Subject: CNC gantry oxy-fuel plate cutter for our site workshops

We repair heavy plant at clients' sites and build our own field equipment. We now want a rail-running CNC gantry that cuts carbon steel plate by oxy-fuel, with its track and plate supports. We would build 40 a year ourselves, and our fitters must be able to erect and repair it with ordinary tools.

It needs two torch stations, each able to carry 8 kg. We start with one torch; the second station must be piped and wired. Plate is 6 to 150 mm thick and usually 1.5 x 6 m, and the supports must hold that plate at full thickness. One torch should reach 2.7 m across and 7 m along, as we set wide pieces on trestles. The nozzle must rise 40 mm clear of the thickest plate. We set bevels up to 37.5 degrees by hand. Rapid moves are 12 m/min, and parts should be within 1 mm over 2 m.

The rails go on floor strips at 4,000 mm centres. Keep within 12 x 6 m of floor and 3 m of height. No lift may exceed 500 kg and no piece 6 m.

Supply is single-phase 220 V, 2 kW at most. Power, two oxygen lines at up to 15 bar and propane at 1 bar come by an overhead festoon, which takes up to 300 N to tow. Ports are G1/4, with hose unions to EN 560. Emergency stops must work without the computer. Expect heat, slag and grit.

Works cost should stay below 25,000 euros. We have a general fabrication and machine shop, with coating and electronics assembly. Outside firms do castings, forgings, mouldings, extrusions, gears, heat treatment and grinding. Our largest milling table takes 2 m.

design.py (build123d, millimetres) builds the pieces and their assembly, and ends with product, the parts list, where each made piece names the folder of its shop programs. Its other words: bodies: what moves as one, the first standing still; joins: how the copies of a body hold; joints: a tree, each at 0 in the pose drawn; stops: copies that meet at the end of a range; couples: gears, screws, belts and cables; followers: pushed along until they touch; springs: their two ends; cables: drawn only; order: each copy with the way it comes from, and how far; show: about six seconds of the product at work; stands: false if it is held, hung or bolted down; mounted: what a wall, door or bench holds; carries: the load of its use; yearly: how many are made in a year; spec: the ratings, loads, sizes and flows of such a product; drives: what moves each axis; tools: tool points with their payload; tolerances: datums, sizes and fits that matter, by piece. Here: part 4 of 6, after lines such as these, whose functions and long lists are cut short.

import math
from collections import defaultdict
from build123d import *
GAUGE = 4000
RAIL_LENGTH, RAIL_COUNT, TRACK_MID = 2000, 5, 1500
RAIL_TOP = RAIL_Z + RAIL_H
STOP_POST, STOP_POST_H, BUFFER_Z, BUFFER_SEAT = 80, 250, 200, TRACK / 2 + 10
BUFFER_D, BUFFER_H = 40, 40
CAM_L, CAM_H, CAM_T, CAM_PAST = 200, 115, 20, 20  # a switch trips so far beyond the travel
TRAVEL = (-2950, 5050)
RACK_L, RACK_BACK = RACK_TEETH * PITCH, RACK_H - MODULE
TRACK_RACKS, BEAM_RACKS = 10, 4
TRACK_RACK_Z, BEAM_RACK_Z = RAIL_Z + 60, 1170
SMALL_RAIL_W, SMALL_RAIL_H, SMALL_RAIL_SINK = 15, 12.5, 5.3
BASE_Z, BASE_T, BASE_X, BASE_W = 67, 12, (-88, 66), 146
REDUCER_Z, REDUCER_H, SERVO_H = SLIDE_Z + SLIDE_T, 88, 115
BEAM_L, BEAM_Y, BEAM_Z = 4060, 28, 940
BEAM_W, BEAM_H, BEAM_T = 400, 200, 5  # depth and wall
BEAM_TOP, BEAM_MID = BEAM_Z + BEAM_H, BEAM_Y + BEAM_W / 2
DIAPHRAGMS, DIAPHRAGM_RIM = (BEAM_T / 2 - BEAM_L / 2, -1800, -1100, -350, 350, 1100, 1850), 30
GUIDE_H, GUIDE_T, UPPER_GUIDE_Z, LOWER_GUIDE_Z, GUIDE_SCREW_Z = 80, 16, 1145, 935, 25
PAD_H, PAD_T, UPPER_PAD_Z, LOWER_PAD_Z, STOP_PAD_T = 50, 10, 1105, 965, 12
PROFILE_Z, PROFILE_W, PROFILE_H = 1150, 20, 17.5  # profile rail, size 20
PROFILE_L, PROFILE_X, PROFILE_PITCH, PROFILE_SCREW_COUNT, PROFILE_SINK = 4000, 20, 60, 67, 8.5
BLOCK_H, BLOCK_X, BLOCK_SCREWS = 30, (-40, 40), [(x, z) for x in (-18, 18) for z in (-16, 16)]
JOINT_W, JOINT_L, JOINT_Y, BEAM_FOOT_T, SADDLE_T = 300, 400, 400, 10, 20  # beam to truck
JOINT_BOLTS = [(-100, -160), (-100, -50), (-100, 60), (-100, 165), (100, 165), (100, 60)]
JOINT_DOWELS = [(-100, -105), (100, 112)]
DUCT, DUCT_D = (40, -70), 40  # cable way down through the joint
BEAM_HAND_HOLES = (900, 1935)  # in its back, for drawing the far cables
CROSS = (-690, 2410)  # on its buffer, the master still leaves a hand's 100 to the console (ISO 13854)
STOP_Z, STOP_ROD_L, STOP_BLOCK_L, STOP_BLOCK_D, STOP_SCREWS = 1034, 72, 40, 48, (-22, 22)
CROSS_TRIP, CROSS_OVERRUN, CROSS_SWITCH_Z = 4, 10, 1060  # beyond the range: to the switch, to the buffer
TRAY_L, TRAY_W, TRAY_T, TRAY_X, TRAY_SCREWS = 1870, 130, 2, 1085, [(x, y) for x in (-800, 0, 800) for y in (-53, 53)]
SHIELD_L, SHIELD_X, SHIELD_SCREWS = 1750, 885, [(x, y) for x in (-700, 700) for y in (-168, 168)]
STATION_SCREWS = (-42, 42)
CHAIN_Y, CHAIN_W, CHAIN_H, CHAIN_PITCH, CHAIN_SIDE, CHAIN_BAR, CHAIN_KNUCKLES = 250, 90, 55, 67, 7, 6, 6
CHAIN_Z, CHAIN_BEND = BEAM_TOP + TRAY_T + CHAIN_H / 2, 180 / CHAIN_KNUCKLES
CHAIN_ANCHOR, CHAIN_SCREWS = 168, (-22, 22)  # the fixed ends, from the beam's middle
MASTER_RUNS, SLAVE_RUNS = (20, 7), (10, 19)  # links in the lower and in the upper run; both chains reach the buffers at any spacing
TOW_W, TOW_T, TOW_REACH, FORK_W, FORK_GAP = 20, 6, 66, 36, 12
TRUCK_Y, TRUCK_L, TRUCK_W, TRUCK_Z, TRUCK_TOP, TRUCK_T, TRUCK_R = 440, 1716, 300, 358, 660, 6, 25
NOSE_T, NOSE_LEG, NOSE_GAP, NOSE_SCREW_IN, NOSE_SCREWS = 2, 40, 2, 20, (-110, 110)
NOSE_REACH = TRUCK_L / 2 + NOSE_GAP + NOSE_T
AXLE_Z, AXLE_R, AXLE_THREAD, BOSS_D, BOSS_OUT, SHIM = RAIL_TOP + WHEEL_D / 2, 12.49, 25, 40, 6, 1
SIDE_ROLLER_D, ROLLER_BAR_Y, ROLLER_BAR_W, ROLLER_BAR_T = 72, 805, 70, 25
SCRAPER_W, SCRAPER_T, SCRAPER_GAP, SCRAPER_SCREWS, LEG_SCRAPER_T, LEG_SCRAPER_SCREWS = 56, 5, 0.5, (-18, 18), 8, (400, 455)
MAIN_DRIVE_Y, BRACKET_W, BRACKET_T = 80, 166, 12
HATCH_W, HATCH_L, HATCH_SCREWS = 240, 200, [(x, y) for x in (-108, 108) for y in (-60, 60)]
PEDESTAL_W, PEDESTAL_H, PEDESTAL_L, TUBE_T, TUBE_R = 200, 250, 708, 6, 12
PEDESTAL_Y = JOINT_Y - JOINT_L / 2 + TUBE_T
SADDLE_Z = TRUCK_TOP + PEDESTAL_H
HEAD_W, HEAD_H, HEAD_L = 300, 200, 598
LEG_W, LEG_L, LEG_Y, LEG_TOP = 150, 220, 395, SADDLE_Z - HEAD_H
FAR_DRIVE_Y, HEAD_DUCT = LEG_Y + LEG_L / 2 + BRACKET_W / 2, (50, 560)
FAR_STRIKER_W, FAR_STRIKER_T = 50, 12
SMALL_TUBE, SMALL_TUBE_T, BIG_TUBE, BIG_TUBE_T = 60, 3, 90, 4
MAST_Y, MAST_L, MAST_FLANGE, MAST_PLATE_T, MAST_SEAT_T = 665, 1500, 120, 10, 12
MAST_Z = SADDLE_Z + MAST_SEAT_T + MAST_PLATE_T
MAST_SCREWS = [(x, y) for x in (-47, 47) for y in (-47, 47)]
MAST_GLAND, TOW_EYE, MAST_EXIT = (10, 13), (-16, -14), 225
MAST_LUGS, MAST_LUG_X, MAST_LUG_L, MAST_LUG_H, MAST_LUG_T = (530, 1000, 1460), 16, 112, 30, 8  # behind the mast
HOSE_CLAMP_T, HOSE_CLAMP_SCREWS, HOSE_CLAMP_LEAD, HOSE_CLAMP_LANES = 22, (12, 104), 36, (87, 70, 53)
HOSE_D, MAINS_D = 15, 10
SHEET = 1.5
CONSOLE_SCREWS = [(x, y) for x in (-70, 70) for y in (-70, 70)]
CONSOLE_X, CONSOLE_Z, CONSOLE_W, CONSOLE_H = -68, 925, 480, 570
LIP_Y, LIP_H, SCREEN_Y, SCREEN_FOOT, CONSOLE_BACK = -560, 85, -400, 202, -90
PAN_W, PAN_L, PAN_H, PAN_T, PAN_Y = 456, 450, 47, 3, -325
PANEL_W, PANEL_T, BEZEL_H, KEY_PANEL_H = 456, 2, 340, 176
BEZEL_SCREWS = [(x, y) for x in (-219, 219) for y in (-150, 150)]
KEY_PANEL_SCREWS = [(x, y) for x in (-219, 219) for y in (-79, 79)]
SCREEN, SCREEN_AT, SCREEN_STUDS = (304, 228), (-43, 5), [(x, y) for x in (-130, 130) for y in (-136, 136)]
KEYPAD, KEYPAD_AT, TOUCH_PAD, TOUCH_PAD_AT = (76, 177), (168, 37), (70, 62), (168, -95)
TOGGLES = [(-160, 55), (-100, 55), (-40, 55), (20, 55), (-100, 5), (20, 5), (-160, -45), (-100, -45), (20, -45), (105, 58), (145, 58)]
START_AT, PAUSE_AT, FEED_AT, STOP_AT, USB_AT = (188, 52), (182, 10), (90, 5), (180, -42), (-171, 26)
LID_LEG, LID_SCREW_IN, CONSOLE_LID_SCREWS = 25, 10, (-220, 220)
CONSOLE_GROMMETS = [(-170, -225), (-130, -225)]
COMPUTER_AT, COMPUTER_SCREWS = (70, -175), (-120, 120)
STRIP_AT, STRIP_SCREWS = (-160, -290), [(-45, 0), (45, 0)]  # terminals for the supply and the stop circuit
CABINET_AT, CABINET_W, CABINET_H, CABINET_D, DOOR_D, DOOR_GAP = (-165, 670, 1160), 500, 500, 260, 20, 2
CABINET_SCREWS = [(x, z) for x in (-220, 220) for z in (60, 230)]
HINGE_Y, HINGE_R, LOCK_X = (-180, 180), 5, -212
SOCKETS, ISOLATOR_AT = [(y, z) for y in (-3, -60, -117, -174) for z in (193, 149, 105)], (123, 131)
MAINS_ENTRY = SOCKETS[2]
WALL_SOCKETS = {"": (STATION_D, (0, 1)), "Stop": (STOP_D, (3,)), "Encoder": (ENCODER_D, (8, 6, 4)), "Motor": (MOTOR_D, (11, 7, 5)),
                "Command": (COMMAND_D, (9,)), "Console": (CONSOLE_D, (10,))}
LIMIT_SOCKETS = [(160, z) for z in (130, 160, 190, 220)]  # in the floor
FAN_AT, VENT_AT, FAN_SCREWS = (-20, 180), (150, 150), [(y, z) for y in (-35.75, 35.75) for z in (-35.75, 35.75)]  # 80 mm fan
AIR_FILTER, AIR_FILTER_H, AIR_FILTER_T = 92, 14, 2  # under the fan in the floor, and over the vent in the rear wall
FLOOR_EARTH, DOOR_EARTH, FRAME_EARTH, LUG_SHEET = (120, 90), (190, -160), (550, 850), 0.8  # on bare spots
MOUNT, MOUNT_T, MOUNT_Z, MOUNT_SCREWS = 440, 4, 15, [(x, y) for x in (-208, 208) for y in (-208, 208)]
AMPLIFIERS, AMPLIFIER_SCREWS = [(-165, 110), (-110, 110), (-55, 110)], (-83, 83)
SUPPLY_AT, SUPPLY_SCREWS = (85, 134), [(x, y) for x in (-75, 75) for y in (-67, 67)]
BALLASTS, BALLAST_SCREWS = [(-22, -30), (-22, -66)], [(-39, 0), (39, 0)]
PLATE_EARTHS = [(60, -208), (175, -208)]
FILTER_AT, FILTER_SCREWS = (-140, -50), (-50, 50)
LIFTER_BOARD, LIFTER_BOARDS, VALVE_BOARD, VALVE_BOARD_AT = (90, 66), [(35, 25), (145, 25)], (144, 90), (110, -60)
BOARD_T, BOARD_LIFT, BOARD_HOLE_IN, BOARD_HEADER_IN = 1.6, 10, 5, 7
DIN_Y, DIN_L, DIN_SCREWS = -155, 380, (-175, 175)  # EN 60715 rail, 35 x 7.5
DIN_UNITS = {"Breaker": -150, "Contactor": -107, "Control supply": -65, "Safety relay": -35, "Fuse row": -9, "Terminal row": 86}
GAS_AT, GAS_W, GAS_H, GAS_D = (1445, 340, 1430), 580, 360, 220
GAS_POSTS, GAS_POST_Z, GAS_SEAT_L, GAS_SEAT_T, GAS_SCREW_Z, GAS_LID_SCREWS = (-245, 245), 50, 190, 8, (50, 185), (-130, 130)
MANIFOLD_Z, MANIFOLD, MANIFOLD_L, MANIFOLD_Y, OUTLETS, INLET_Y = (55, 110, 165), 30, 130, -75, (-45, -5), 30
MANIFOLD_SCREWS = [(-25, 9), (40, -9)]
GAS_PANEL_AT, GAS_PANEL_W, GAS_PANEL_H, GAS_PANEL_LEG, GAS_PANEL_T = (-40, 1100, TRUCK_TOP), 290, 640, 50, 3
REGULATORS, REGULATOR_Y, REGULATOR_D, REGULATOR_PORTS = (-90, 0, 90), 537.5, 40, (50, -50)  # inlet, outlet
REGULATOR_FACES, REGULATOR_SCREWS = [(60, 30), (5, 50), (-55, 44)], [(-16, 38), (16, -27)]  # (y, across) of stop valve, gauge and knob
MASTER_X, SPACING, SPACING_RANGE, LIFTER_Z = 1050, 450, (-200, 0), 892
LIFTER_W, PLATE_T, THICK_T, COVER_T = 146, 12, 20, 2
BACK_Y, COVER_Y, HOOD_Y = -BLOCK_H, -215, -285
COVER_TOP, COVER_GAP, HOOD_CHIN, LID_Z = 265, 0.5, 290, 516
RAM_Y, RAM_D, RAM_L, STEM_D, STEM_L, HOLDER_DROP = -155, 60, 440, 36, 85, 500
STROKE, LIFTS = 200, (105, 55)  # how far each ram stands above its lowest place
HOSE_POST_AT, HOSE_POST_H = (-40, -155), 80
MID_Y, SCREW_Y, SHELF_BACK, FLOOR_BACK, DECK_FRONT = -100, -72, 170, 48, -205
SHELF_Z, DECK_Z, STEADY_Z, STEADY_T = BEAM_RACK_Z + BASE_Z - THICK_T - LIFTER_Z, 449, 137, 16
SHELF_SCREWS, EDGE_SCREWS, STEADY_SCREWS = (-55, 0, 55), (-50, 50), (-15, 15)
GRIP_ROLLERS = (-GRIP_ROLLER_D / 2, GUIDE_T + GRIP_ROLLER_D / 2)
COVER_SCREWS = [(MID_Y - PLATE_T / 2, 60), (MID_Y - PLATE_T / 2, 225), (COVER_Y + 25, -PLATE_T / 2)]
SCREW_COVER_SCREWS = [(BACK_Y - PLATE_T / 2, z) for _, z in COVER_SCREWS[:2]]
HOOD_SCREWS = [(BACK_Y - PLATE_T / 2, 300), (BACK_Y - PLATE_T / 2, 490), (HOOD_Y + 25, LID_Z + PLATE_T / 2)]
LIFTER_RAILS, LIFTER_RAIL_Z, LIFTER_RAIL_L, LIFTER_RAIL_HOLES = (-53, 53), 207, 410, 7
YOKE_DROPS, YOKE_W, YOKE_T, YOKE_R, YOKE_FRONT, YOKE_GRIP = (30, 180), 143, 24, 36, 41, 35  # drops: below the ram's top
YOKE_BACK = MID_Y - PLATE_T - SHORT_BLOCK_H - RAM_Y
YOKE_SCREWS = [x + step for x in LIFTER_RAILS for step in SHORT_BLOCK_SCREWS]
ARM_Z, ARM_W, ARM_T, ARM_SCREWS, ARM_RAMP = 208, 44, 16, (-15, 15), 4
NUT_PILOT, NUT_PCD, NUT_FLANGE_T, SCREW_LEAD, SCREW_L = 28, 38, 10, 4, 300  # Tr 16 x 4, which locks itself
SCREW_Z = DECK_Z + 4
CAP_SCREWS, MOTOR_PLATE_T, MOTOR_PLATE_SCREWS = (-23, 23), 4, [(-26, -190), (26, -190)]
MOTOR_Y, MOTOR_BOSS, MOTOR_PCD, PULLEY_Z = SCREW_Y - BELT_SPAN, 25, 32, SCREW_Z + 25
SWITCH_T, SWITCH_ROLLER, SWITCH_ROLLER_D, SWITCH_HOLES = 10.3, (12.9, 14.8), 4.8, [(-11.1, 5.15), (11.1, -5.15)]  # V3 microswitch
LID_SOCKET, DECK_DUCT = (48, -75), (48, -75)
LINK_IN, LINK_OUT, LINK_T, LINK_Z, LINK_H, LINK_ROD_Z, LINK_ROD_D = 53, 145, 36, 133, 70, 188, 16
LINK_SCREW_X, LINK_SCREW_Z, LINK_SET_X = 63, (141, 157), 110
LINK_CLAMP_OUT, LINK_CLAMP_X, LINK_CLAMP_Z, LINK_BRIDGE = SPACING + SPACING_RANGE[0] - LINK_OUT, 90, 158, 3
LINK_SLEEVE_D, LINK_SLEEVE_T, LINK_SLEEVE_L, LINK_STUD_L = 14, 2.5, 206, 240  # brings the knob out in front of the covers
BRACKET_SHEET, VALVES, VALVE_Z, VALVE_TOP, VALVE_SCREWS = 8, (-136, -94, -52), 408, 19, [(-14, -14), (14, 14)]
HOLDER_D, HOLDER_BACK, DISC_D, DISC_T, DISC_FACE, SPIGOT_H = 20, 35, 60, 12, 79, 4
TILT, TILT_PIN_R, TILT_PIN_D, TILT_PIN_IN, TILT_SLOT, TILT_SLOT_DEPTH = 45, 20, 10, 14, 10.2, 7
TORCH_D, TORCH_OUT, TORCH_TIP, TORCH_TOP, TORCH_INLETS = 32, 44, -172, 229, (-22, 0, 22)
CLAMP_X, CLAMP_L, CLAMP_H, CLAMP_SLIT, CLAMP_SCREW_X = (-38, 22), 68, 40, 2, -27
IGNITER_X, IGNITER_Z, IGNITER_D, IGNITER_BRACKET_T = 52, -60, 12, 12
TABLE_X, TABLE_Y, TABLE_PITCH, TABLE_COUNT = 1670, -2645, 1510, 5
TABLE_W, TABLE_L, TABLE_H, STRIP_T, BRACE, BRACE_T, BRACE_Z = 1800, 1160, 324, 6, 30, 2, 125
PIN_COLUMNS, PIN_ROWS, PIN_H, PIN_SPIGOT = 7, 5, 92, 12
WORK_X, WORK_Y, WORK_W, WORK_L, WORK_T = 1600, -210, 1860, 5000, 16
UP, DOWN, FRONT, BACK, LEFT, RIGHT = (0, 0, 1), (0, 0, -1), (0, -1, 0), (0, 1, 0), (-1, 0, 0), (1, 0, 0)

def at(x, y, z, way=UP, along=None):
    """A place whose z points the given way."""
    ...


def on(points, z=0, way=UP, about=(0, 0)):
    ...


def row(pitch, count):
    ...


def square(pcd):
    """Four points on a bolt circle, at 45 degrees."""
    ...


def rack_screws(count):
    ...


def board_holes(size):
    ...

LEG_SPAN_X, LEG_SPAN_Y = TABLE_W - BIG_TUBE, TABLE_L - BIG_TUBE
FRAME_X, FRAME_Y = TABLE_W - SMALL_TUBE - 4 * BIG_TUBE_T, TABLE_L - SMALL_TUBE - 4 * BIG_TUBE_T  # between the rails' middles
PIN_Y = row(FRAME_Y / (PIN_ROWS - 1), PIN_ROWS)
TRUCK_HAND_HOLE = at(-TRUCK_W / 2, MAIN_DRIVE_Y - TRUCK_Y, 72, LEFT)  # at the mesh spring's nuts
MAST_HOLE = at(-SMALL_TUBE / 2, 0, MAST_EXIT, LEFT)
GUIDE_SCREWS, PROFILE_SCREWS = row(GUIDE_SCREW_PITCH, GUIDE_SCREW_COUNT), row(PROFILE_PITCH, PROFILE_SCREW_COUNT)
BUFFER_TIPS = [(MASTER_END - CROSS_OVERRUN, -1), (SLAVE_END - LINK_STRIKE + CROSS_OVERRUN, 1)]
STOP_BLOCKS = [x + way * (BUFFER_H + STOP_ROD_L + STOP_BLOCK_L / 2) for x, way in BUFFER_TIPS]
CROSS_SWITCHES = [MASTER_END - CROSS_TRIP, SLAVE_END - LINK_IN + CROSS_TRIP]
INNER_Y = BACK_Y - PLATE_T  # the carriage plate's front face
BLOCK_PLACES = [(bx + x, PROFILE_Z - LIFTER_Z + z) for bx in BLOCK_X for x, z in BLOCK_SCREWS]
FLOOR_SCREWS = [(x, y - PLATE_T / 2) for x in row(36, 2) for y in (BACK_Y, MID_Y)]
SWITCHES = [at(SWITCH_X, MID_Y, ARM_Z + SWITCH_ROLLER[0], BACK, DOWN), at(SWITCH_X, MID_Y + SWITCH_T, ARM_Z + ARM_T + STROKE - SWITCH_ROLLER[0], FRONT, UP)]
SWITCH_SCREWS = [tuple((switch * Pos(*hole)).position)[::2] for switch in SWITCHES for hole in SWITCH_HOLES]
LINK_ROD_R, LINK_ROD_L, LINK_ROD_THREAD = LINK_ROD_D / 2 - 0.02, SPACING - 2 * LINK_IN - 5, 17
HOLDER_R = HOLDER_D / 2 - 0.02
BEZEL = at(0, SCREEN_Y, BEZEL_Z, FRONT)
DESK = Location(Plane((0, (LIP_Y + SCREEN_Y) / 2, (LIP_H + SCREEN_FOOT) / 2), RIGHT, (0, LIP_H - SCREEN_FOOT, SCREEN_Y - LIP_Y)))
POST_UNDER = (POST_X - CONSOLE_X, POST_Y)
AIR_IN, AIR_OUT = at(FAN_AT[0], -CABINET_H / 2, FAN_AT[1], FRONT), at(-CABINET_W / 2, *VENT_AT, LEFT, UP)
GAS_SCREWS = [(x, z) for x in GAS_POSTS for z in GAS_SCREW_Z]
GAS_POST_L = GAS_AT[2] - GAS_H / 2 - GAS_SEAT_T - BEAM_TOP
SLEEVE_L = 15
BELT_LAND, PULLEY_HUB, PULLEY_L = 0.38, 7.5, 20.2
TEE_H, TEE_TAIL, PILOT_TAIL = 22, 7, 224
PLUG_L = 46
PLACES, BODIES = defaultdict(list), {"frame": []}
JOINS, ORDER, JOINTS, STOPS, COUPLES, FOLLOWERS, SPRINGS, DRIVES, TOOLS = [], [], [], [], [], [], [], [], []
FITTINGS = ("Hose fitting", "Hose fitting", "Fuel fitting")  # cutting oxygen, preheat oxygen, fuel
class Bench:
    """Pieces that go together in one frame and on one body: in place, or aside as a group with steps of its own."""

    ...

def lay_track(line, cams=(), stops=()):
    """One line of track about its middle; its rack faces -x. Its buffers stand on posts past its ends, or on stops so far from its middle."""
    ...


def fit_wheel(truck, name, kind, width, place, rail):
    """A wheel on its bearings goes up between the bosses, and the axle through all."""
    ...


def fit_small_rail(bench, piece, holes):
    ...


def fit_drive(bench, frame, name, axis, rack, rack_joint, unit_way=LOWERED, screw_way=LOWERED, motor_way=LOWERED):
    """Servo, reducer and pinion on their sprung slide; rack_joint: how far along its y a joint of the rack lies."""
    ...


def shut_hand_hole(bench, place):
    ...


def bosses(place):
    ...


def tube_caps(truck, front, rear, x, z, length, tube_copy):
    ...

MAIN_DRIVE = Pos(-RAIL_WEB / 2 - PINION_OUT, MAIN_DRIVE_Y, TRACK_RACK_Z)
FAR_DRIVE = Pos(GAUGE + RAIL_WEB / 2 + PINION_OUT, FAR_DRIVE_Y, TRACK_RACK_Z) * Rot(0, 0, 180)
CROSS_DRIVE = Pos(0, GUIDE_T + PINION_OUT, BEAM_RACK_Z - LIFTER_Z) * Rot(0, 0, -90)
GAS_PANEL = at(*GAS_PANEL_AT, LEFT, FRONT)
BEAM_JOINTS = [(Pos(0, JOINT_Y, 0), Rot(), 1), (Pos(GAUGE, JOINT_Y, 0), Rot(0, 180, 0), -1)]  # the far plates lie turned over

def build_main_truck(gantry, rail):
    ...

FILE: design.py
def build_far_truck(gantry, rail):
    truck = gantry.aside()
    middle, hub = truck.view(Pos(GAUGE, LEG_Y, 0)), at(GAUGE, LEG_Y, AXLE_Z, RIGHT)
    leg = middle.put("Far leg", Pos(0, 0, TRUCK_Z))
    truck.put("Leg boss", *bosses(hub), to=leg)
    bracket = truck.put("Far drive bracket", FAR_DRIVE * Pos(0, 0, BASE_Z), way=BACK, to=leg)
    middle.put("Short gusset", at(-25, LEG_L / 2, TRACK_RACK_Z + BASE_Z, DOWN, BACK), way=BACK, to=leg + bracket)
    truck.put("Far striker", Pos(GAUGE, FAR_DRIVE_Y + (BRACKET_W + FAR_STRIKER_T) / 2, TRUCK_Z), way=BACK, to=bracket)
    head = truck.put("Far head", Pos(GAUGE, PEDESTAL_Y, SADDLE_Z), to=leg)
    for angle, piece, out in ((0, "Short gusset", LEG_W), (180, "Short gusset", LEG_W), (270, "Short gusset", LEG_L), (90, "Long gusset", LEG_L)):
        middle.view(Rot(0, 0, angle)).put(piece, Pos(out / 2, 55 * (angle == 90) - 55 * (angle == 270), LEG_TOP), way=RIGHT, to=leg + head)
    tube_caps(truck, "Head cap", "Rear head cap", GAUGE, SADDLE_Z - HEAD_H / 2, HEAD_L, head)
    saddle = truck.put("Saddle", Pos(GAUGE, JOINT_Y, SADDLE_Z + SADDLE_T / 2) * BEAM_JOINTS[1][1], way=UP, to=head)
    for angle in (0, 180):
        end = middle.view(Rot(0, 0, angle))
        end.put("Leg scraper", Pos(0, TUBE_T + LEG_SCRAPER_T - LEG_L / 2, RAIL_TOP + SCRAPER_GAP), way=DOWN)
        end.put("Washer M8", *[at(0, -LEG_L / 2, z, FRONT) for z in LEG_SCRAPER_SCREWS])
        end.put("Bolt M8x16", *[at(0, -LEG_L / 2 - 2, z, FRONT) for z in LEG_SCRAPER_SCREWS])
    fit_wheel(truck, "far wheel", "Leg", LEG_W, hub, rail)
    truck.put("Duct sleeve", Pos(GAUGE + HEAD_DUCT[0], HEAD_DUCT[1], LEG_TOP + TUBE_T - SLEEVE_L), way=DOWN)
    truck.put("Joint dowel", *[Pos(GAUGE - x, JOINT_Y + y, SADDLE_Z + 2) for x, y in JOINT_DOWELS], to=saddle, by="press")
    gantry.take("far truck", truck, UP, 300)


def build_beam(gantry, carriages):
    beam = gantry.aside(Pos(GAUGE / 2, 0, 0))
    centre_z = BEAM_Z + BEAM_H / 2
    bottom = beam.put("Beam bottom", Pos(0, BEAM_MID, BEAM_Z))  # stitch welded
    front = beam.put("Beam front", Pos(0, BEAM_Y, BEAM_Z), way=FRONT, to=bottom)
    beam.put("Stop pad", *[Pos(x, BEAM_Y + BEAM_T, BEAM_Z) for x in STOP_BLOCKS], way=BACK, travel=400, to=front)
    webs = beam.put("Diaphragm", *[at(x, BEAM_MID, centre_z, RIGHT) for x in DIAPHRAGMS], way=UP, travel=250, to=bottom + front)
    back = beam.put("Beam back", Pos(0, BEAM_Y + BEAM_W - BEAM_T / 2, BEAM_Z), way=BACK, to=bottom + webs)
    for x, web in zip(DIAPHRAGMS, webs):  # under the cables, well away from the seams still to come
        beam.put("Edge trim", Pos(x, BEAM_MID, BEAM_Z + BEAM_T + DIAPHRAGM_RIM), travel=30, to=[web], by="clamp")
    top = beam.put("Beam top", Pos(0, BEAM_MID, BEAM_TOP), to=front + back)
    end = beam.view(at(BEAM_L / 2, BEAM_MID, centre_z, RIGHT))
    end.put("Beam end", to=bottom + front + back + top)
    beam.put("Upper pad", Pos(0, BEAM_Y - PAD_T, UPPER_PAD_Z), way=FRONT, to=front)
    beam.put("Lower pad", Pos(0, BEAM_Y - PAD_T, LOWER_PAD_Z), way=FRONT, to=front)
    for place, turned, _ in BEAM_JOINTS:
        beam.put("Beam foot", Pos(-GAUGE / 2, 0, BEAM_Z - BEAM_FOOT_T / 2) * place * turned, way=DOWN, to=bottom + back)
    for x in GAS_POSTS:
        stand = beam.view(Pos(GAS_AT[0] + x - GAUGE / 2, GAS_AT[1], BEAM_TOP))
        stand.put("Gas box seat", Pos(0, 0, GAS_POST_L), to=stand.put("Gas box post", Pos(0, GAS_POST_Z, 0), to=top))
    seats = [(x, z) for x in GUIDE_SCREWS for z in (UPPER_GUIDE_Z - GUIDE_SCREW_Z, LOWER_GUIDE_Z + GUIDE_SCREW_Z)]
    beam.put("Guide shim", *[at(x, BEAM_Y - PAD_T, z, FRONT) for x, z in seats])  # to a taut wire, so that the bars don't copy the weld's bow
    beam.put("Upper guide", Pos(0, 0, UPPER_GUIDE_Z), way=FRONT)
    beam.put("Lower guide", Pos(0, 0, LOWER_GUIDE_Z), way=FRONT)
    beam.put("Cap screw M8x25", *[at(x, 0, z, FRONT) for x, z in seats])
    rack = beam.put("Beam rack", Pos(0, GUIDE_T + RACK_BACK, BEAM_RACK_Z))
    beam.put("Button screw M6x30", *[at(x, 0, BEAM_RACK_Z, FRONT) for x in rack_screws(BEAM_RACKS)])
    beam.put("Profile rail", at(PROFILE_X, 0, PROFILE_Z, FRONT))  # levelled along a straightedge as its screws are tightened
    beam.put("Cap screw M5x20", *[at(PROFILE_X + x, PROFILE_SINK - PROFILE_H, PROFILE_Z, FRONT) for x in PROFILE_SCREWS])
    for carriage in reversed(carriages):
        for x in reversed(BLOCK_X):
            beam.view(body=carriage.body).put("Guide block", at(carriage.point(x)[0] - GAUGE / 2, 0, PROFILE_Z, FRONT), way=LEFT, travel=BEAM_L / 2)
    for (tip, way), x, switch in zip(BUFFER_TIPS, STOP_BLOCKS, CROSS_SWITCHES):
        beam.put("Proximity switch", at(switch, BACK_Y + LINK_T + 2, CROSS_SWITCH_Z, FRONT))
        beam.put("Thin nut M12", at(switch, BEAM_Y, CROSS_SWITCH_Z, FRONT))
        beam.put("Stop block", at(x, BEAM_Y, STOP_Z, FRONT))
        beam.put("Cap screw M8x65", *[at(x, BEAM_Y - STOP_BLOCK_D, STOP_Z + z, FRONT) for z in STOP_SCREWS])
        beam.put("Stop rod", at(x - way * STOP_BLOCK_L / 2, 0, STOP_Z, (-way, 0, 0)))
        beam.put("Cap screw M8x55", at(x + way * STOP_BLOCK_L / 2, 0, STOP_Z, (way, 0, 0)))
        beam.put("Buffer", at(tip + way * BUFFER_H, 0, STOP_Z, (-way, 0, 0)))
    for angle in (0, 180):
        tray = beam.view(Pos(0, CHAIN_Y, BEAM_TOP) * Rot(0, 0, angle) * Pos(TRAY_X, 0, 0))
        tray.put("Chain tray")
        tray.put("Button screw M5x8", *on(TRAY_SCREWS, TRAY_T))
        shield = beam.view(Pos(0, BEAM_MID, BEAM_Z) * Rot(0, 0, angle) * Pos(SHIELD_X, 0, 0))
        shield.put("Heat shield", way=DOWN)
        shield.put("Button screw M5x8", *on(SHIELD_SCREWS, -TRAY_T, DOWN))
    beam.put("Duct sleeve", *[Pos(x, JOINT_Y + DUCT[1], BEAM_Z - BEAM_FOOT_T) for x in row(GAUGE - 2 * DUCT[0], 2)], way=DOWN)
    end.put("Stop station")
    end.put("Stop station head", with_last=True)
    end.put("Cap screw M4x10", *[Pos(0, y, 4) for y in STATION_SCREWS])
    gantry.take("beam", beam, UP, 300)
    bolts = [place * Pos(side * x, y, BEAM_Z) for place, _, side in BEAM_JOINTS for x, y in JOINT_BOLTS]
    gantry.put("Washer M16", *bolts, travel=20)
    gantry.put("Bolt M16x30", *[bolt * Pos(0, 0, 3) for bolt in bolts], travel=40)
    return rack[0]


def build_lifter(carriage, name, lift):
    """Middle plate, rails, ram, lead screw and motor, built aside."""
    fixed = carriage.aside()
    ram = fixed.view(Pos(0, 0, ARM_Z + lift), f"{name} ram")
    screw, shaft = fixed.view(Pos(0, SCREW_Y, 0), f"{name} screw"), fixed.view(Pos(0, MOTOR_Y, 0), f"{name} motor")
    plate_face, deck_top, axis = MID_Y - PLATE_T, DECK_Z + THICK_T, f"{name} lift"
    carriage.joint(axis, "slide", ram.body, (0, plate_face - SMALL_RAIL_H, LIFTER_RAIL_Z), UP, range=[-lift, STROKE - lift])
    fixed.put("Middle plate", Pos(0, MID_Y, 0))
    for x in LIFTER_RAILS:
        fit_small_rail(fixed.view(at(x, plate_face, LIFTER_RAIL_Z, FRONT, UP)), "Lifter rail", LIFTER_RAIL_HOLES)
    for drop in reversed(YOKE_DROPS):
        ram.put("Lifter block", *[at(x, plate_face, -drop, FRONT, UP) for x in LIFTER_RAILS], way=UP, travel=450)
    fixed.put("Steady block", Pos(0, SCREW_Y, STEADY_Z), way=BACK)
    fixed.put("Cap screw M5x20", *[at(x, plate_face, STEADY_Z + STEADY_T / 2, FRONT) for x in STEADY_SCREWS])
    fixed.put("Steady bearing outer", Pos(0, SCREW_Y, SCREW_Z - SCREW_L - 8))
    rings = screw.put("Steady bearing inner", Pos(0, 0, SCREW_Z - SCREW_L - 8), with_last=True)
    bar = ram.aside(Pos(0, RAM_Y, 0))
    bar.put("Ram")
    for drop in reversed(YOKE_DROPS):
        bar.put("Ram yoke", Pos(0, 0, -drop), travel=250)
        bar.put("Cap screw M8x30", at(0, -YOKE_FRONT, -drop, FRONT))
    fixed.take(f"{name} ram with yokes", bar, FRONT, 150)
    ram.put("Cap screw M4x40", *[at(x, RAM_Y + YOKE_BACK - YOKE_GRIP, -drop, FRONT) for x in YOKE_SCREWS for drop in YOKE_DROPS])
    arm = ram.put("Nut arm", Pos(0, RAM_Y, 0), travel=300)
    ram.put("Cap screw M8x30", *[Pos(0, RAM_Y + y, ARM_T) for y in ARM_SCREWS])
    spindle = screw.put("Lead screw", Pos(0, 0, SCREW_Z), travel=400, to=rings, by="press")
    nut = ram.put("Lead nut", Pos(0, SCREW_Y, ARM_T), with_last=True)
    ram.put("Cap screw M5x20", *on(square(NUT_PCD), ARM_T + NUT_FLANGE_T, about=(0, SCREW_Y)))
    fixed.put("Microswitch", *SWITCHES, way=BACK)
    fixed.put("Cap screw M3x16", *[at(x, MID_Y + SWITCH_T, z, BACK) for x, z in SWITCH_SCREWS])
    deck = fixed.put("Bearing deck", Pos(0, 0, DECK_Z))
    fixed.put("Cap screw M6x30", *[Pos(x, MID_Y - PLATE_T / 2, deck_top) for x in EDGE_SCREWS])
    for z in (SCREW_Z, SCREW_Z + 8):
        fixed.put("Screw bearing outer", Pos(0, SCREW_Y, z), to=deck, by="press")
        screw.put("Screw bearing inner", Pos(0, 0, z), to=spindle, by="press", with_last=True)
    screw.put("Bearing nut", Pos(0, 0, SCREW_Z + 16))
    fixed.put("Bearing cap", Pos(0, SCREW_Y, deck_top))
    fixed.put("Motor plate", Pos(0, MOTOR_Y, deck_top))
    fixed.put("Cap screw M5x16", *on(MOTOR_PLATE_SCREWS + [(x, SCREW_Y) for x in CAP_SCREWS], deck_top + MOTOR_PLATE_T))
    motor = fixed.put("Lifter motor", Pos(0, MOTOR_Y, deck_top), way=DOWN, travel=50) + shaft.put("Lifter motor shaft", Pos(0, 0, deck_top), with_last=True)
    fixed.put("Cap screw M4x10", *on(square(MOTOR_PCD), deck_top + MOTOR_PLATE_T, about=(0, MOTOR_Y)))
    pulleys = shaft.put("Motor pulley", Pos(0, 0, PULLEY_Z)) + screw.put("Screw pulley", Pos(0, 0, PULLEY_Z))
    shaft.put("Set screw M4x5", at(3 + 5, 0, PULLEY_Z + PULLEY_HUB / 2, RIGHT))
    screw.put("Set screw M4x5", at(5 + 5, 0, PULLEY_Z + PULLEY_HUB / 2, RIGHT))
    belt = fixed.put("Belt", Pos(0, SCREW_Y, PULLEY_Z + (PULLEY_HUB + PULLEY_L) / 2))
    for turning, y in ((screw, SCREW_Y), (shaft, MOTOR_Y)):
        fixed.joint(turning.body, "hinge", turning.body, (0, y, deck_top), UP)
    COUPLES.extend([{"follows": screw.body, "drive": axis, "ratio": -360 / SCREW_LEAD, "between": spindle + nut, "unit": True},
                    {"follows": shaft.body, "drive": screw.body, "between": pulleys, "belt": belt[0]}])
    # 0.8 N m x 20 / 24 on a lead of 4, at 0.35, and twice that at the ballast's 5.7 A; the speed is with the payload; the screw holds the ram without power
    DRIVES.append({"joint": axis, "by": motor, "rated": 360, "peak": 720, "speed": 34, "brake": False})
    return fixed


def fit_holder(carriage, name, lift, torch):
    ram = carriage.view(Pos(0, RAM_Y, ARM_Z + lift - HOLDER_DROP), f"{name} ram")
    arm = ram.put("Holder arm", at(0, 0, 0, FRONT))
    ram.put("Bolt M8x20", at(0, 0, -HOLDER_R - 20, DOWN))
    holder = ram.aside(Pos(0, -DISC_FACE, 0), f"{name} holder")
    clamp = holder.put("Torch clamp")
    pin = holder.put("Tilt pin", at(-TILT_PIN_R, -TILT_PIN_IN, 0, BACK), to=clamp, by="press")
    holder.put("Clamp knob", at(CLAMP_SCREW_X, -CLAMP_L, 0, FRONT))
    ram.take(holder.body, holder, FRONT, 100)
    ram.view(body=holder.body).put("Tilt knob", at(0, HOLDER_BACK, 0, BACK))
    tool = ram.view(Pos(0, -DISC_FACE - TORCH_OUT, 0), holder.body)
    if torch:
        tool.put("Torch", travel=200, to=clamp, by="clamp")
        nozzle = tool.put("Nozzle", with_last=True)
        tool.put("Fuel tee", Pos(TORCH_INLETS[0], 0, TORCH_TOP))
        tool.put("Fuel arrestor", Pos(TORCH_INLETS[0], 0, TORCH_TOP + TEE_H))
        tool.put("Arrestor", *[Pos(x, 0, TORCH_TOP) for x in TORCH_INLETS[1:]])
        tool.put("Igniter bracket", Pos(0, 0, IGNITER_Z), way=DOWN)
        tool.put("Igniter", Pos(IGNITER_X, 0, IGNITER_Z), way=DOWN, travel=220)
        tool.put("Set screw M5x10", at(0, -TORCH_D / 2 - 10, IGNITER_Z + IGNITER_BRACKET_T / 2, FRONT), at(IGNITER_X, -IGNITER_D / 2 - 10, IGNITER_Z + IGNITER_BRACKET_T / 2, FRONT))
        tool.put("Igniter valve", Pos(IGNITER_X, 0, IGNITER_Z))
        TOOLS.append({"on": nozzle[0], "at": tool.point(0, 0, TORCH_TIP), "payload_kg": 8})
    else:
        TOOLS.append({"on": clamp[0], "at": tool.point(), "payload_kg": 8})
    ram.joint(f"{name} tilt", "hinge", holder.body, (0, -DISC_FACE, 0), BACK, range=[-TILT, TILT], holds_by=clamp + arm)
    STOPS.extend({"joint": f"{name} tilt", "at": end, "between": pin + arm} for end in (-TILT, TILT))


def build_station(carriage, name, lift, rack=None):
    """The master has the drive and an empty holder, the slave has the torch."""
    side = 1 if rack else -1  # toward the other station
    plate = carriage.aside()
    plate.put("Carriage plate", Pos(0, BACK_Y, 0))
    link = plate.put("Link clamp" if rack else "Link block", Pos(0, BACK_Y + LINK_T / 2, LINK_Z) * Rot(0, 0, 90 - 90 * side), way=BACK)
    if rack:
        plate.put("Cross striker", Pos(-LINK_SCREW_X, BACK_Y + LINK_T / 2, LINK_Z), way=BACK)
        plate.put("Cap screw M6x25", *[at(x, INNER_Y, z, FRONT) for x in row(2 * LINK_SCREW_X, 2) for z in LINK_SCREW_Z])
    else:
        plate.put("Cap screw M6x20", *[at(-LINK_SCREW_X, INNER_Y, z, FRONT) for z in LINK_SCREW_Z])
    carriage.take(f"{name} plate", plate, FRONT, 150)
    carriage.put("Cap screw M5x18", *[at(x, INNER_Y, z, FRONT) for x, z in BLOCK_PLACES])
    carriage.put("Carriage shelf", Pos(0, 0, SHELF_Z), travel=300)
    carriage.put("Cap screw M8x30", *[at(x, INNER_Y, SHELF_Z + THICK_T / 2, FRONT) for x in SHELF_SCREWS])
    carriage.take(f"{name} lifter", build_lifter(carriage, name, lift), FRONT, 200)
    carriage.put("Cap screw M6x25", *[at(x, BACK_Y, DECK_Z + THICK_T / 2, BACK) for x in EDGE_SCREWS])
    floor = carriage.aside()
    floor.put("Lifter floor")
    floor.put("Grip roller", at(0, GRIP_ROLLERS[0], 0, DOWN), way=UP)
    floor.put("Eccentric grip roller", at(0, GRIP_ROLLERS[1], 0, DOWN), way=UP)
    floor.put("Thin nut M10", *[at(0, y, -PLATE_T, DOWN) for y in GRIP_ROLLERS])
    carriage.take(f"{name} floor", floor, DOWN, 320)
    carriage.put("Cap screw M6x25", *on(FLOOR_SCREWS, -PLATE_T, DOWN))
    top = carriage.aside(Pos(0, 0, LID_Z))
    top.put("Lifter lid")
    top.put("Hose post", Pos(*HOSE_POST_AT, PLATE_T))
    top.put("Cap screw M6x25", at(*HOSE_POST_AT, 0, DOWN))
    fit_sockets(top, [Pos(*LID_SOCKET, PLATE_T - SHEET)], DOWN)
    carriage.take(f"{name} lid", top, UP, 150)
    carriage.put("Cap screw M6x25", *[Pos(x, BACK_Y - PLATE_T / 2, LID_Z + PLATE_T) for x in EDGE_SCREWS])
    carriage.put("Screw cover", *[Pos(x, 0, 0) for x in row(LIFTER_W + COVER_T, 2)], way=FRONT, travel=300)
    carriage.put("Lifter cover", way=FRONT, travel=300)
    fit_holder(carriage, name, lift, torch=not rack)
    hood = carriage.aside()
    hood.put("Hood side", *[Pos(x, 0, 0) for x in row(LIFTER_W + COVER_T, 2)], travel=300, to=hood.put("Hood front"))
    carriage.take(f"{name} hood", hood, FRONT, 300)
    carriage.put("Button screw M4x10", *[at(s * (LIFTER_W / 2 + COVER_T), y, z, (s, 0, 0)) for s in (-1, 1) for y, z in COVER_SCREWS + SCREW_COVER_SCREWS + HOOD_SCREWS])
    if rack:
        fit_drive(carriage, CROSS_DRIVE, "cross", "cross", rack, GAUGE / 2 - MASTER_X)
    bracket = carriage.aside(Pos(0, SHELF_BACK, 0))
    bracket.put(f"{name.capitalize()} chain bracket")
    for k, (x, fitting) in enumerate(zip(VALVES, FITTINGS), 1):
        valve = bracket.aside(Pos(x, -17, VALVE_Z))
        valve.put("Gas valve")
        valve.put("Valve coil", with_last=True)
        valve.put(fitting, at(0, 17, 0, BACK), at(0, 0, VALVE_TOP))
        bracket.take(f"{name} valve {k}", valve, FRONT, 50)
    bracket.put("Cap screw M4x16", *[at(valve + x, BRACKET_SHEET, VALVE_Z + z, BACK) for valve in VALVES for x, z in VALVE_SCREWS])
    carriage.take(f"{name} valves", bracket, UP, 300)
    carriage.put("Cap screw M6x20", *[at(x, SHELF_BACK + BRACKET_SHEET, SHELF_Z + THICK_T / 2, BACK) for x in EDGE_SCREWS])
    return link


def knuckle(hinge, lower):
    """How far a hinge of a chain is bent when so many links lie in the tray."""
    return CHAIN_BEND * (lower < hinge <= lower + CHAIN_KNUCKLES)


def lay_chain(gantry, name, side, runs):
    """Link by link from the fixed end; their side plates are spread over the pivots, on which they turn freely."""
    links = [gantry.view(at(GAUGE / 2 + side * CHAIN_ANCHOR, CHAIN_Y, CHAIN_Z, (0, -side, 0), (side, 0, 0)))]
    links[0].put("Chain end link", way=BACK)
    links[0].put("Button screw M5x16", *[at(0, CHAIN_BAR - CHAIN_H / 2, z, BACK) for z in CHAIN_SCREWS])
    last, half = sum(runs) + CHAIN_KNUCKLES, Pos(CHAIN_PITCH / 2, 0, 0)
    for hinge in range(1, last + 1):
        link = links[-1].view(half * Rot(0, 0, knuckle(hinge, runs[0])) * half, f"{name} chain {hinge}")
        link.put("Chain link" if hinge < last else "Chain end link")
        link.came(in_place="opened")
        state = {"limp": True, "range": [0, CHAIN_BEND]} if hinge <= runs[0] else {"slack": True}
        links[-1].joint(link.body, "hinge", link.body, tuple(half.position), UP, **state)
        links.append(link)
    tow = Bench(links[-1].body, Pos(links[-1].frame.position))
    tow.put("Tow angle")
    tow.put("Button screw M5x12", *[at(0, y, CHAIN_H / 2 - CHAIN_BAR, DOWN) for y in CHAIN_SCREWS])
    tow.put("Slide screw", at(0, -TOW_REACH, 0, FRONT), travel=40)
    return links


def fit_sockets(bench, places, inside, kind=""):
    """Round sockets from inside a wall, their nuts and plugs from outside."""
    socket, nut, plug = (f"{kind} {part}".strip().capitalize() for part in ("socket", "socket nut", "plug"))
    bench.put(socket, *places, way=inside, travel=40)
    bench.put(nut, *[place * Pos(0, 0, SHEET) for place in places])  # on a spot left bare of paint, which earths the shell
    bench.put(plug, *places)


def fit_control(bench, piece, place, wall):
    bench.put(piece, place)
    bench.put("Panel nut", place * at(0, 0, -wall, DOWN), travel=50)


def fit_lid(box, piece, place, width, screws):
    cover = box.view(place)
    cover.put(piece, way=DOWN, travel=40)
    cover.put("Tapping screw", *[at(s * (width / 2 + SHEET), y, 2 * SHEET + LID_SCREW_IN, (s, 0, 0)) for s in (-1, 1) for y in screws])
    return cover


CONSOLE_LID = at(0, CONSOLE_BACK + 2 * SHEET, CONSOLE_H / 2, FRONT)


def build_console(gantry):
    console = gantry.view(Pos(CONSOLE_X, 0, CONSOLE_Z))
    console.put("Console pan", at(0, PAN_Y, 0, DOWN), way=UP)
    case = console.aside()
    floor = case.put("Console floor")
    sides = case.put("Console side", *[Pos(x, 0, 0) for x in row(CONSOLE_W - SHEET, 2)], to=floor)
    case.put("Console front", way=FRONT, travel=500, to=floor + sides)
    studs = [(x, 0) for x in COMPUTER_SCREWS]
    case.put("Clinch stud", *on(studs, about=COMPUTER_AT), *on(STRIP_SCREWS, about=STRIP_AT), way=DOWN, to=floor, by="press")
    fit_control(case, "USB socket", at(USB_AT[0], LIP_Y, USB_AT[1], FRONT), SHEET)
    console.take("console case", case, UP, 300)
    console.put("Bolt M8x16", *on(CONSOLE_SCREWS, SHEET, about=POST_UNDER), travel=50)
    console.put("Computer", Pos(*COMPUTER_AT, SHEET), travel=250)
    console.put("Terminal strip", Pos(*STRIP_AT, SHEET))
    console.came(path=[[0, 0, 100], [0, 300, 0]])
    console.put("Nut M4", *on(studs, SHEET + 2, about=COMPUTER_AT), *on(STRIP_SCREWS, SHEET + 2, about=STRIP_AT))
    screen = console.aside(BEZEL)
    bezel = screen.put("Screen bezel")
    screen.put("Clinch stud", *on(SCREEN_STUDS, PANEL_T, DOWN, SCREEN_AT), way=UP, to=bezel, by="press")
    screen.put("Display", Pos(*SCREEN_AT), way=DOWN)
    screen.put("Display glass", Pos(*SCREEN_AT, -6), with_last=True)
    screen.put("Nut M4", *on(SCREEN_STUDS, -2, DOWN, SCREEN_AT))
    screen.put("Keypad", Pos(*KEYPAD_AT, PANEL_T), to=bezel, by="glue")  # both are self-adhesive
    screen.put("Touch pad", Pos(*TOUCH_PAD_AT, PANEL_T), to=bezel, by="glue")
    console.take("screen", screen, FRONT, 250)
    keys = console.aside(DESK)
    keys.put("Key panel")
    keys.put("Toggle", *on(TOGGLES), way=DOWN)
    keys.put("Toggle nut", *on(TOGGLES, PANEL_T))
    for piece, place in (("Start button", START_AT), ("Pause button", PAUSE_AT), ("Feed knob", FEED_AT), ("Stop button", STOP_AT)):
        fit_control(keys, piece, Pos(*place, PANEL_T), PANEL_T)
    console.view(DESK).take("keys", keys, UP, 250)
    console.put("Tapping screw", *[BEZEL * p for p in on(BEZEL_SCREWS, PANEL_T)], *[DESK * p for p in on(KEY_PANEL_SCREWS, PANEL_T)])
    fit_lid(console, "Console lid", CONSOLE_LID, CONSOLE_W, CONSOLE_LID_SCREWS).put("Grommet", *on(CONSOLE_GROMMETS, 0, DOWN))


EARTH_STUD = at(FLOOR_EARTH[0], -CABINET_H / 2, FLOOR_EARTH[1], BACK, LEFT)
FRAME_LUG = at(-PEDESTAL_W / 2, *FRAME_EARTH, LEFT, FRONT)
CABINET, GAS_BOX = at(*CABINET_AT, LEFT, FRONT), at(*GAS_AT, BACK, LEFT)


def box_case(box, name, height):
    shell = box.put(f"{name} shell")
    box.put(f"{name} top", Pos(0, (height - SHEET) / 2, 0), way=BACK, to=shell)
    box.put(f"{name} floor", Pos(0, (SHEET - height) / 2, 0), way=FRONT, to=shell)
    return shell

def build_cabinet(gantry):
    cabinet, wall = gantry.view(CABINET), CABINET_W / 2
    hinges = [at(wall + HINGE_R, y, CABINET_D + DOOR_GAP / 2, BACK) for y in HINGE_Y]
    case = cabinet.aside()
    shell = box_case(case, "Cabinet", CABINET_H)
    case.put("Door frame", Pos(0, 0, CABINET_D), to=shell + ["Cabinet top-1", "Cabinet floor-1"])
    pins = case.put("Hinge pin leaf", *hinges, way=RIGHT, to=shell)
    case.put("Plate spacer", *on(MOUNT_SCREWS, SHEET), travel=300)
    case.put("Button screw M6x8", *on(MOUNT_SCREWS, 0, DOWN))
    plate = case.aside(Pos(0, 0, SHEET + MOUNT_Z + MOUNT_T))
    plate.put("Mounting plate", Pos(0, 0, -MOUNT_T))
    rail = plate.put("DIN rail", Pos(0, DIN_Y))
    for piece, x in DIN_UNITS.items():
        plate.put(piece, Pos(x, DIN_Y), to=rail, by="snap")
    plate.put("Button screw M4x6", *[Pos(x, DIN_Y, 1) for x in DIN_SCREWS])
    plate.put("Power supply", Pos(*SUPPLY_AT))
    plate.put("Button screw M4x6", *on(SUPPLY_SCREWS, 2, about=SUPPLY_AT))
    plate.put("Mains filter", Pos(*FILTER_AT))
    for place in BALLASTS:
        plate.put("Ballast resistor", Pos(*place))
        plate.put("Button screw M4x6", *on(BALLAST_SCREWS, 2, about=place))
    plate.put("Servo amplifier", *on(AMPLIFIERS))
    plate.put("Button screw M4x6", *on([(x, 0) for x in FILTER_SCREWS], 2, about=FILTER_AT), *[Pos(x, y + step, 2) for x, y in AMPLIFIERS for step in AMPLIFIER_SCREWS])
    for piece, size, middle in [*[("Lifter board", LIFTER_BOARD, p) for p in LIFTER_BOARDS], ("Valve board", VALVE_BOARD, VALVE_BOARD_AT)]:
        plate.put("Board standoff", *on(board_holes(size), about=middle))
        plate.put(piece, Pos(*middle, BOARD_LIFT))
        plate.put("Cap screw M3x6", *on(board_holes(size), BOARD_LIFT + BOARD_T, about=middle))
    plate.put("Earth lug", *on(PLATE_EARTHS))
    plate.put("Button screw M4x6", *on(PLATE_EARTHS, LUG_SHEET))
    case.take("mounting plate", plate, UP, 300)
    case.put("Button screw M6x10", *on(MOUNT_SCREWS, SHEET + MOUNT_Z + MOUNT_T), travel=300)
    fan = case.aside(AIR_IN * at(0, 0, -SHEET, DOWN))  # blows filtered air in
    fan.put("Fan")
    fan.put("Fan guard", Pos(0, 0, 25))
    fan.put("Tapping screw", *on(FAN_SCREWS, 25 + SHEET))
    case.take("fan", fan, UP, 150)
    case.came(path=[case.way((0, 60, 0)), case.way((0, 0, 200))])
    for opening in (case.view(AIR_IN), case.view(AIR_OUT)):
        holder = opening.put("Filter holder")
        opening.put("Tapping screw", *on(FAN_SCREWS, AIR_FILTER_T))
        opening.put("Filter mat", Pos(0, 0, AIR_FILTER_T))
        opening.put("Filter louvre", Pos(0, 0, AIR_FILTER_H), to=holder, by="snap")
    stud = case.view(EARTH_STUD)
    stud.put("Earth lug", at(0, 0, 0, DOWN))
    stud.put("Button screw M4x10", at(0, 0, -LUG_SHEET, DOWN))
    stud.put("Earth lug", Pos(0, 0, SHEET), travel=20)
    stud.put("Earth lug", Pos(0, 0, SHEET + LUG_SHEET) * Rot(0, 0, -90), travel=20)
    stud.put("Nut M4", Pos(0, 0, SHEET + 2 * LUG_SHEET), travel=20)
    for kind, (_, numbers) in WALL_SOCKETS.items():
        fit_sockets(case, [at(wall - SHEET, *SOCKETS[k], RIGHT) for k in numbers], LEFT, kind)
    fit_sockets(case, [at(x, SHEET - CABINET_H / 2, z, FRONT) for x, z in LIMIT_SOCKETS], BACK, "Limit")
    case.put("Cabinet gland", at(wall, *MAINS_ENTRY, RIGHT))
    case.put("Gland nut", at(wall - SHEET, *MAINS_ENTRY, LEFT), travel=20)
    fit_control(case, "Isolator", at(wall, *ISOLATOR_AT, RIGHT), SHEET)
    cabinet.take("cabinet case", case, BACK, 300)
    cabinet.put("Button screw M6x12", *[at(x, SHEET - CABINET_H / 2, z, BACK) for x, z in CABINET_SCREWS], travel=20)
    gantry.put("Earth lug", FRAME_LUG)
    gantry.put("Button screw M4x6", FRAME_LUG * Pos(0, 0, LUG_SHEET))
    face = CABINET_D + DOOR_GAP + DOOR_D
    door = cabinet.aside(body="door")
    panel = door.put("Cabinet door", at(0, 0, face, DOWN))
    leaves = door.put("Hinge door leaf", *hinges, way=RIGHT, to=panel)
    stud = door.view(at(*DOOR_EARTH, face, DOWN))
    stud.put("Clinch stud", way=DOWN, to=panel, by="press")
    stud.put("Earth lug", Pos(0, 0, SHEET))
    stud.put("Nut M4", Pos(0, 0, SHEET + LUG_SHEET))
    door.put("Lock barrel", Pos(LOCK_X, 0, face))
    door.view(body="lock").put("Lock handle", Pos(LOCK_X, 0, face), with_last=True)
    door.put("Lock nut", at(LOCK_X, 0, face - SHEET, DOWN))
    door.put("Door seal", Pos(0, 0, face - SHEET), way=DOWN, to=panel, by="glue")  # self-adhesive
    cabinet.take("door", door, BACK, 30)
    cabinet.came(path=[[0, 0, 40], [-150, 0, 0]])  # lowered onto its pins
    cabinet.view(body="lock").put("Lock cam", Pos(LOCK_X, 0, face), way=DOWN, travel=20)  # with the door open
    cabinet.joint("door", "hinge", "door", tuple(hinges[0].position), BACK, range=[0, 180], after={"lock": 90}, lifts_off=True)
    door.joint("lock", "hinge", "lock", (LOCK_X, 0, face), UP)  # stops inside the lock end it at a quarter turn
    STOPS.append({"joint": "door", "at": 180, "between": [leaves[0], pins[0]]})


def build_gas_box(gantry):
    box = gantry.view(GAS_BOX)
    case = box.aside()
    box_case(case, "Gas box", GAS_H)
    box.take("gas box case", case, BACK, 400)
    box.put("Button screw M6x8", *[at(x, SHEET - GAS_H / 2, z, BACK) for x, z in GAS_SCREWS])
    box.put("Grommet", *[at(GAS_W / 2, MANIFOLD_Y + OUTLETS[0], z, RIGHT) for z in MANIFOLD_Z])
    for k, (z, fitting) in enumerate(zip(MANIFOLD_Z, FITTINGS), 1):
        line = box.aside(Pos(SHEET + MANIFOLD / 2 - GAS_W / 2, MANIFOLD_Y, z))
        line.put("Manifold")
        line.put("Gallery plug", at(0, MANIFOLD_L / 2, 0, BACK))
        line.put(fitting, at(MANIFOLD / 2, INLET_Y, 0, RIGHT), *[at(-MANIFOLD / 2, y, 0, LEFT) for y in OUTLETS])
        box.take(f"gas line {k}", line, UP, 250)
        box.came(path=[box.way((50, 0, 0)), box.way((0, 0, 250))])
        box.put("Button screw M5x12", *[at(-GAS_W / 2, MANIFOLD_Y + y, z + step, LEFT) for y, step in MANIFOLD_SCREWS])
    fit_lid(box, "Gas box lid", at(0, 0, GAS_D + 2 * SHEET, DOWN), GAS_W, GAS_LID_SCREWS)


MAST_TOP = MAST_Z + MAST_L + 2 * MAST_PLATE_T


def build_mast(gantry):
    mast = gantry.aside(Pos(0, MAST_Y, 0))
    pole = mast.put("Mast", Pos(0, 0, MAST_Z), to=mast.put("Mast flange", Pos(0, 0, MAST_Z - MAST_PLATE_T)))
    mast.put("Mast head", Pos(0, 0, MAST_Z + MAST_L), to=pole)
    lugs = [Pos(MAST_LUG_X, SMALL_TUBE / 2, MAST_Z + z) for z in MAST_LUGS]
    mast.put("Mast lug", *lugs, way=BACK, to=pole)
    mast.put("Mast grommet", Pos(0, 0, MAST_Z) * MAST_HOLE)
    mast.put("Hose clamp", *lugs, way=LEFT)
    mast.put("Cap screw M6x30", *[lug * at(-HOSE_CLAMP_T, y, 0, LEFT) for lug in lugs for y in HOSE_CLAMP_SCREWS])
    cap = mast.aside()
    cap.put("Mast cap", Pos(0, 0, MAST_TOP - MAST_PLATE_T))
    cap.put("Mains gland", Pos(*MAST_GLAND, MAST_TOP))
    cap.put("Tow eye", Pos(*TOW_EYE, MAST_TOP))  # its chain is shorter than the first loop, so that hoses and lead never pull
    mast.take("mast cap", cap, UP, 100)
    mast.put("Bolt M8x20", *on(MAST_SCREWS, MAST_TOP))
    gantry.take("mast", mast, UP, 300)
    gantry.put("Bolt M8x20", *on(MAST_SCREWS, MAST_Z, about=(0, MAST_Y)))


def build_gas_panel(gantry):
    panel = gantry.view(GAS_PANEL)
    for k, (x, piece, fitting) in enumerate(zip(REGULATORS, ("Regulator", "Regulator", "Fuel regulator"), FITTINGS), 1):
        line = panel.aside(Pos(x, REGULATOR_Y, -GAS_PANEL_T))
        line.put(piece)
        line.put(fitting, *[at(0, y, -REGULATOR_D, DOWN) for y in REGULATOR_PORTS])
        panel.take(f"regulator {k}", line, DOWN, 100)
        panel.put("Button screw M5x12", *on(REGULATOR_SCREWS, about=(x, REGULATOR_Y)))


ground, gantry = Bench("frame"), Bench("gantry")
master, slave = Bench("master carriage", Pos(MASTER_X, 0, LIFTER_Z)), Bench("slave carriage", Pos(MASTER_X + SPACING, 0, LIFTER_Z))
ground.joint("travel", "slide", gantry.body, (0, TRUCK_Y, RAIL_TOP), BACK, range=list(TRAVEL), lifts_off=True)  # its weight keeps it on the rails
gantry.joint("cross", "slide", master.body, (MASTER_X, -PROFILE_H / 2, PROFILE_Z), RIGHT, range=list(CROSS))
master.joint("spacing", "slide", slave.body, (LINK_CLAMP_X, BACK_Y + LINK_T / 2, LINK_ROD_Z), RIGHT, range=list(SPACING_RANGE), holds_by=["Link clamp-1", "Link rod-1"])

LIMIT_CAMS = [TRUCK_Y - TRACK_MID + end + math.copysign(ROLLER_BAR_Y + CAM_PAST + CAM_L / 2, end) for end in TRAVEL]
# The far truck is the shorter, so its stops stand further in: both sides meet their buffers together, in front and behind
FAR_STOPS = (BUFFER_SEAT - (LEG_Y - LEG_L / 2) + (TRUCK_Y - NOSE_REACH), BUFFER_SEAT + (FAR_DRIVE_Y + BRACKET_W / 2 + FAR_STRIKER_T) - (TRUCK_Y + NOSE_REACH))
main_rail, main_rack = lay_track(ground.view(Pos(0, TRACK_MID, 0)), LIMIT_CAMS)
far_rail, far_rack = lay_track(ground.view(Pos(GAUGE, TRACK_MID, 0) * Rot(0, 0, 180)), stops=FAR_STOPS)
build_main_truck(gantry, main_rail)
build_far_truck(gantry, far_rail)
# The main drive goes in through its hatch; it can also come out later, past the beam's end
fit_drive(gantry, MAIN_DRIVE, "main", "travel", main_rack, TRACK_MID - MAIN_DRIVE_Y,
          unit_way=[[0, 0, 100], [62, 0, 0], [0, 0, 400]], screw_way=[[0, 0, 200], [30, 0, 0], [0, 0, 200]])
beam_rack = build_beam(gantry, (master, slave))
fit_drive(gantry, FAR_DRIVE, "far", "travel", far_rack, FAR_DRIVE_Y - TRACK_MID, unit_way=[[0, 0, 100], [300, 0, 0]], motor_way=[[0, 0, 50], [300, 0, 0]])
gantry.put("Drive hatch", Pos(0, MAIN_DRIVE_Y, TRUCK_TOP), way=LEFT, travel=300)
gantry.put("Button screw M5x8", *on(HATCH_SCREWS, TRUCK_TOP + NOSE_T, about=(0, MAIN_DRIVE_Y)))
shut_hand_hole(gantry, Pos(0, TRUCK_Y, TRUCK_Z) * TRUCK_HAND_HOLE)
master_link = build_station(master, "master", LIFTS[0], beam_rack)
slave_link = build_station(slave, "slave", LIFTS[1])

link_rod = slave.aside(at(LINK_IN - SPACING, BACK_Y + LINK_T / 2, LINK_ROD_Z, RIGHT))
link_rod.put("Link rod")
link_stop = link_rod.put("Washer M8", at(0, 0, 0, DOWN))
link_rod.put("Bolt M8x16", at(0, 0, -2, DOWN))
slave.take("link rod", link_rod, LEFT, 400)
slave.put("Set screw M8x10", at(-LINK_SET_X, BACK_Y + LINK_T / 2 - LINK_ROD_R - 10, LINK_ROD_Z, FRONT))
knob = master.aside(at(LINK_CLAMP_X, BACK_Y, LINK_CLAMP_Z, FRONT))
knob.put("Link knob", Pos(0, 0, LINK_SLEEVE_L))
knob.put("Link sleeve", way=DOWN, travel=250)
master.take("link knob", knob, FRONT, 300)
STOPS.extend([{"joint": "spacing", "at": SPACING_RANGE[1], "between": link_stop + master_link},
              {"joint": "spacing", "at": SPACING_RANGE[0], "between": slave_link + master_link}])

master_chain, slave_chain = lay_chain(gantry, "master", -1, MASTER_RUNS), lay_chain(gantry, "slave", 1, SLAVE_RUNS)
build_mast(gantry)
build_gas_panel(gantry)
build_gas_box(gantry)
build_cabinet(gantry)
build_console(gantry)
shut_hand_hole(gantry, at(GAUGE, PEDESTAL_Y + HEAD_L + TUBE_T, SADDLE_Z - HEAD_H / 2, BACK))  # once the cables lie
for x in BEAM_HAND_HOLES:
    shut_hand_hole(gantry, at(GAUGE / 2 + x, BEAM_Y + BEAM_W, BEAM_Z + BEAM_H / 2, BACK))


def build_table(number):
    table, bar_z = ground.aside(Pos(TABLE_X, TABLE_Y + number * TABLE_PITCH, 0)), TABLE_H - SMALL_TUBE / 2
    legs = {(i, j): table.put("Table leg", Pos(i * LEG_SPAN_X / 2, j * LEG_SPAN_Y / 2, 0)) for i in (-1, 0, 1) for j in (-1, 1)}
    for i in (-1, 0):
        for j in (-1, 1):
            start, pair = i * LEG_SPAN_X / 2 + BIG_TUBE / 2, legs[i, j] + legs[i + 1, j]
            table.put("Table brace", at(start, j * LEG_SPAN_Y / 2, BRACE_Z, RIGHT), way=UP, travel=300, to=pair)
            table.put("Table front rail", at(start, j * FRAME_Y / 2, bar_z, RIGHT), way=UP, to=pair)
    sides = [table.put("Table side rail", at(i * FRAME_X / 2, (BIG_TUBE - LEG_SPAN_Y) / 2, bar_z, BACK), way=UP, to=legs[i, -1] + legs[i, 1])[0] for i in (-1, 1)]
    bars = table.put("Table cross bar", *[at((SMALL_TUBE - FRAME_X) / 2, y, bar_z, RIGHT) for y in row(FRAME_Y / 3, 2)], way=UP, to=sides)
    for x in row(FRAME_X / (PIN_COLUMNS - 1), PIN_COLUMNS):
        strip = table.put("Table strip", Pos(x, 0, TABLE_H), to=bars)
        table.put("Table pin", *[Pos(x, y, TABLE_H + STRIP_T) for y in PIN_Y], to=strip)
    ground.take(f"table {number + 1}", table, UP, 30)


for number in range(TABLE_COUNT):
    build_table(number)
pins = {f"Table pin-{k}": pin.position for k, pin in enumerate(PLACES["Table pin"], 1) if abs(pin.position.X - WORK_X) < WORK_W / 2 and pin.position.Y > WORK_Y}
corner_pins = [max(pins, key=lambda name: pins[name].dot(Vector(x, y))) for x in (-1, 1) for y in (-1, 1)]
ground.put("Work plate", Pos(WORK_X, WORK_Y + WORK_L / 2, TABLE_H + STRIP_T + PIN_H), way=BACK, travel=7000, to=corner_pins, by="rests")


# ---------------------------------------------------------------- hoses and cables

CABLES = []
HOSE_R, HOSES = 48, ("black rubber", "black rubber", "#b8453c rubber")  # cutting oxygen, preheat oxygen, fuel
HOSE_LANES, STATION_LANE, SERVO_LANES = (29, 13, -3), -16, (-25.5, -33.5)  # side by side in a chain
BEAM_RUN, LID_RUN, PLUG_TOP = BEAM_Z + 42, LID_Z + PLATE_T + 6 + HOSE_D / 2, LID_Z + PLATE_T - SHEET + PLUG_L
SWITCH_PINS = [(2.5, 4.5), (-2.5, 4.5), (5, 0), (-5, 0)]  # of the socket in a lifter's lid
SERVO_PLUG = REDUCER_Z + REDUCER_H + SERVO_H + 4
CLAMP_Z = ARM_Z + LIFTS[1] - HOLDER_DROP
MAST_RUN, MAST_BACK, FESTOON_Z = MAST_LUG_X - HOSE_CLAMP_T / 2, MAST_Y + SMALL_TUBE / 2, MAST_Z + MAST_LUGS[-1]  # hoses and lead run on, uncut, into the hall's festoon
cabinet, gas_box, console = gantry.view(CABINET), gantry.view(GAS_BOX), gantry.view(Pos(CONSOLE_X, 0, CONSOLE_Z))
torch = slave.view(Pos(0, RAM_Y - DISC_FACE - TORCH_OUT, CLAMP_Z), "slave holder")


def cable(d, *legs, finish="black rubber"):
    CABLES.append({"d": d, "finish": finish, "through": [point for leg in legs for point in leg]})


def via(bench, point, way):
    return [[bench.body, bench.point(*point), bench.way(Vector(way).normalized())]]


def laid(bench, radius, *corners):
    """Straight runs with rounded corners."""
    points = [Vector(*corner) for corner in corners]
    ways = [(b - a).normalized() for a, b in zip(points, points[1:])]
    leg = via(bench, points[0], ways[0])
    for corner, a, b in zip(points[1:], ways, ways[1:]):
        reach = radius * math.tan(math.radians(a.get_angle(b) / 2))
        leg += via(bench, corner - a * reach, a) + via(bench, corner + b * reach, b)
    return leg + via(bench, points[-1], ways[-1])


def draped(bench, *places):
    """A free curve; the first and the last place only aim its ends."""
    points = [Vector(*place) for place in places]
    return [via(bench, p, (p - a).normalized() + (b - p).normalized())[0] for a, p, b in zip(points, points[1:], points[2:])]


def in_chain(links, lane):
    return [via(link, (0, 0, lane * link.way(UP)[1]), RIGHT)[0] for link in links]
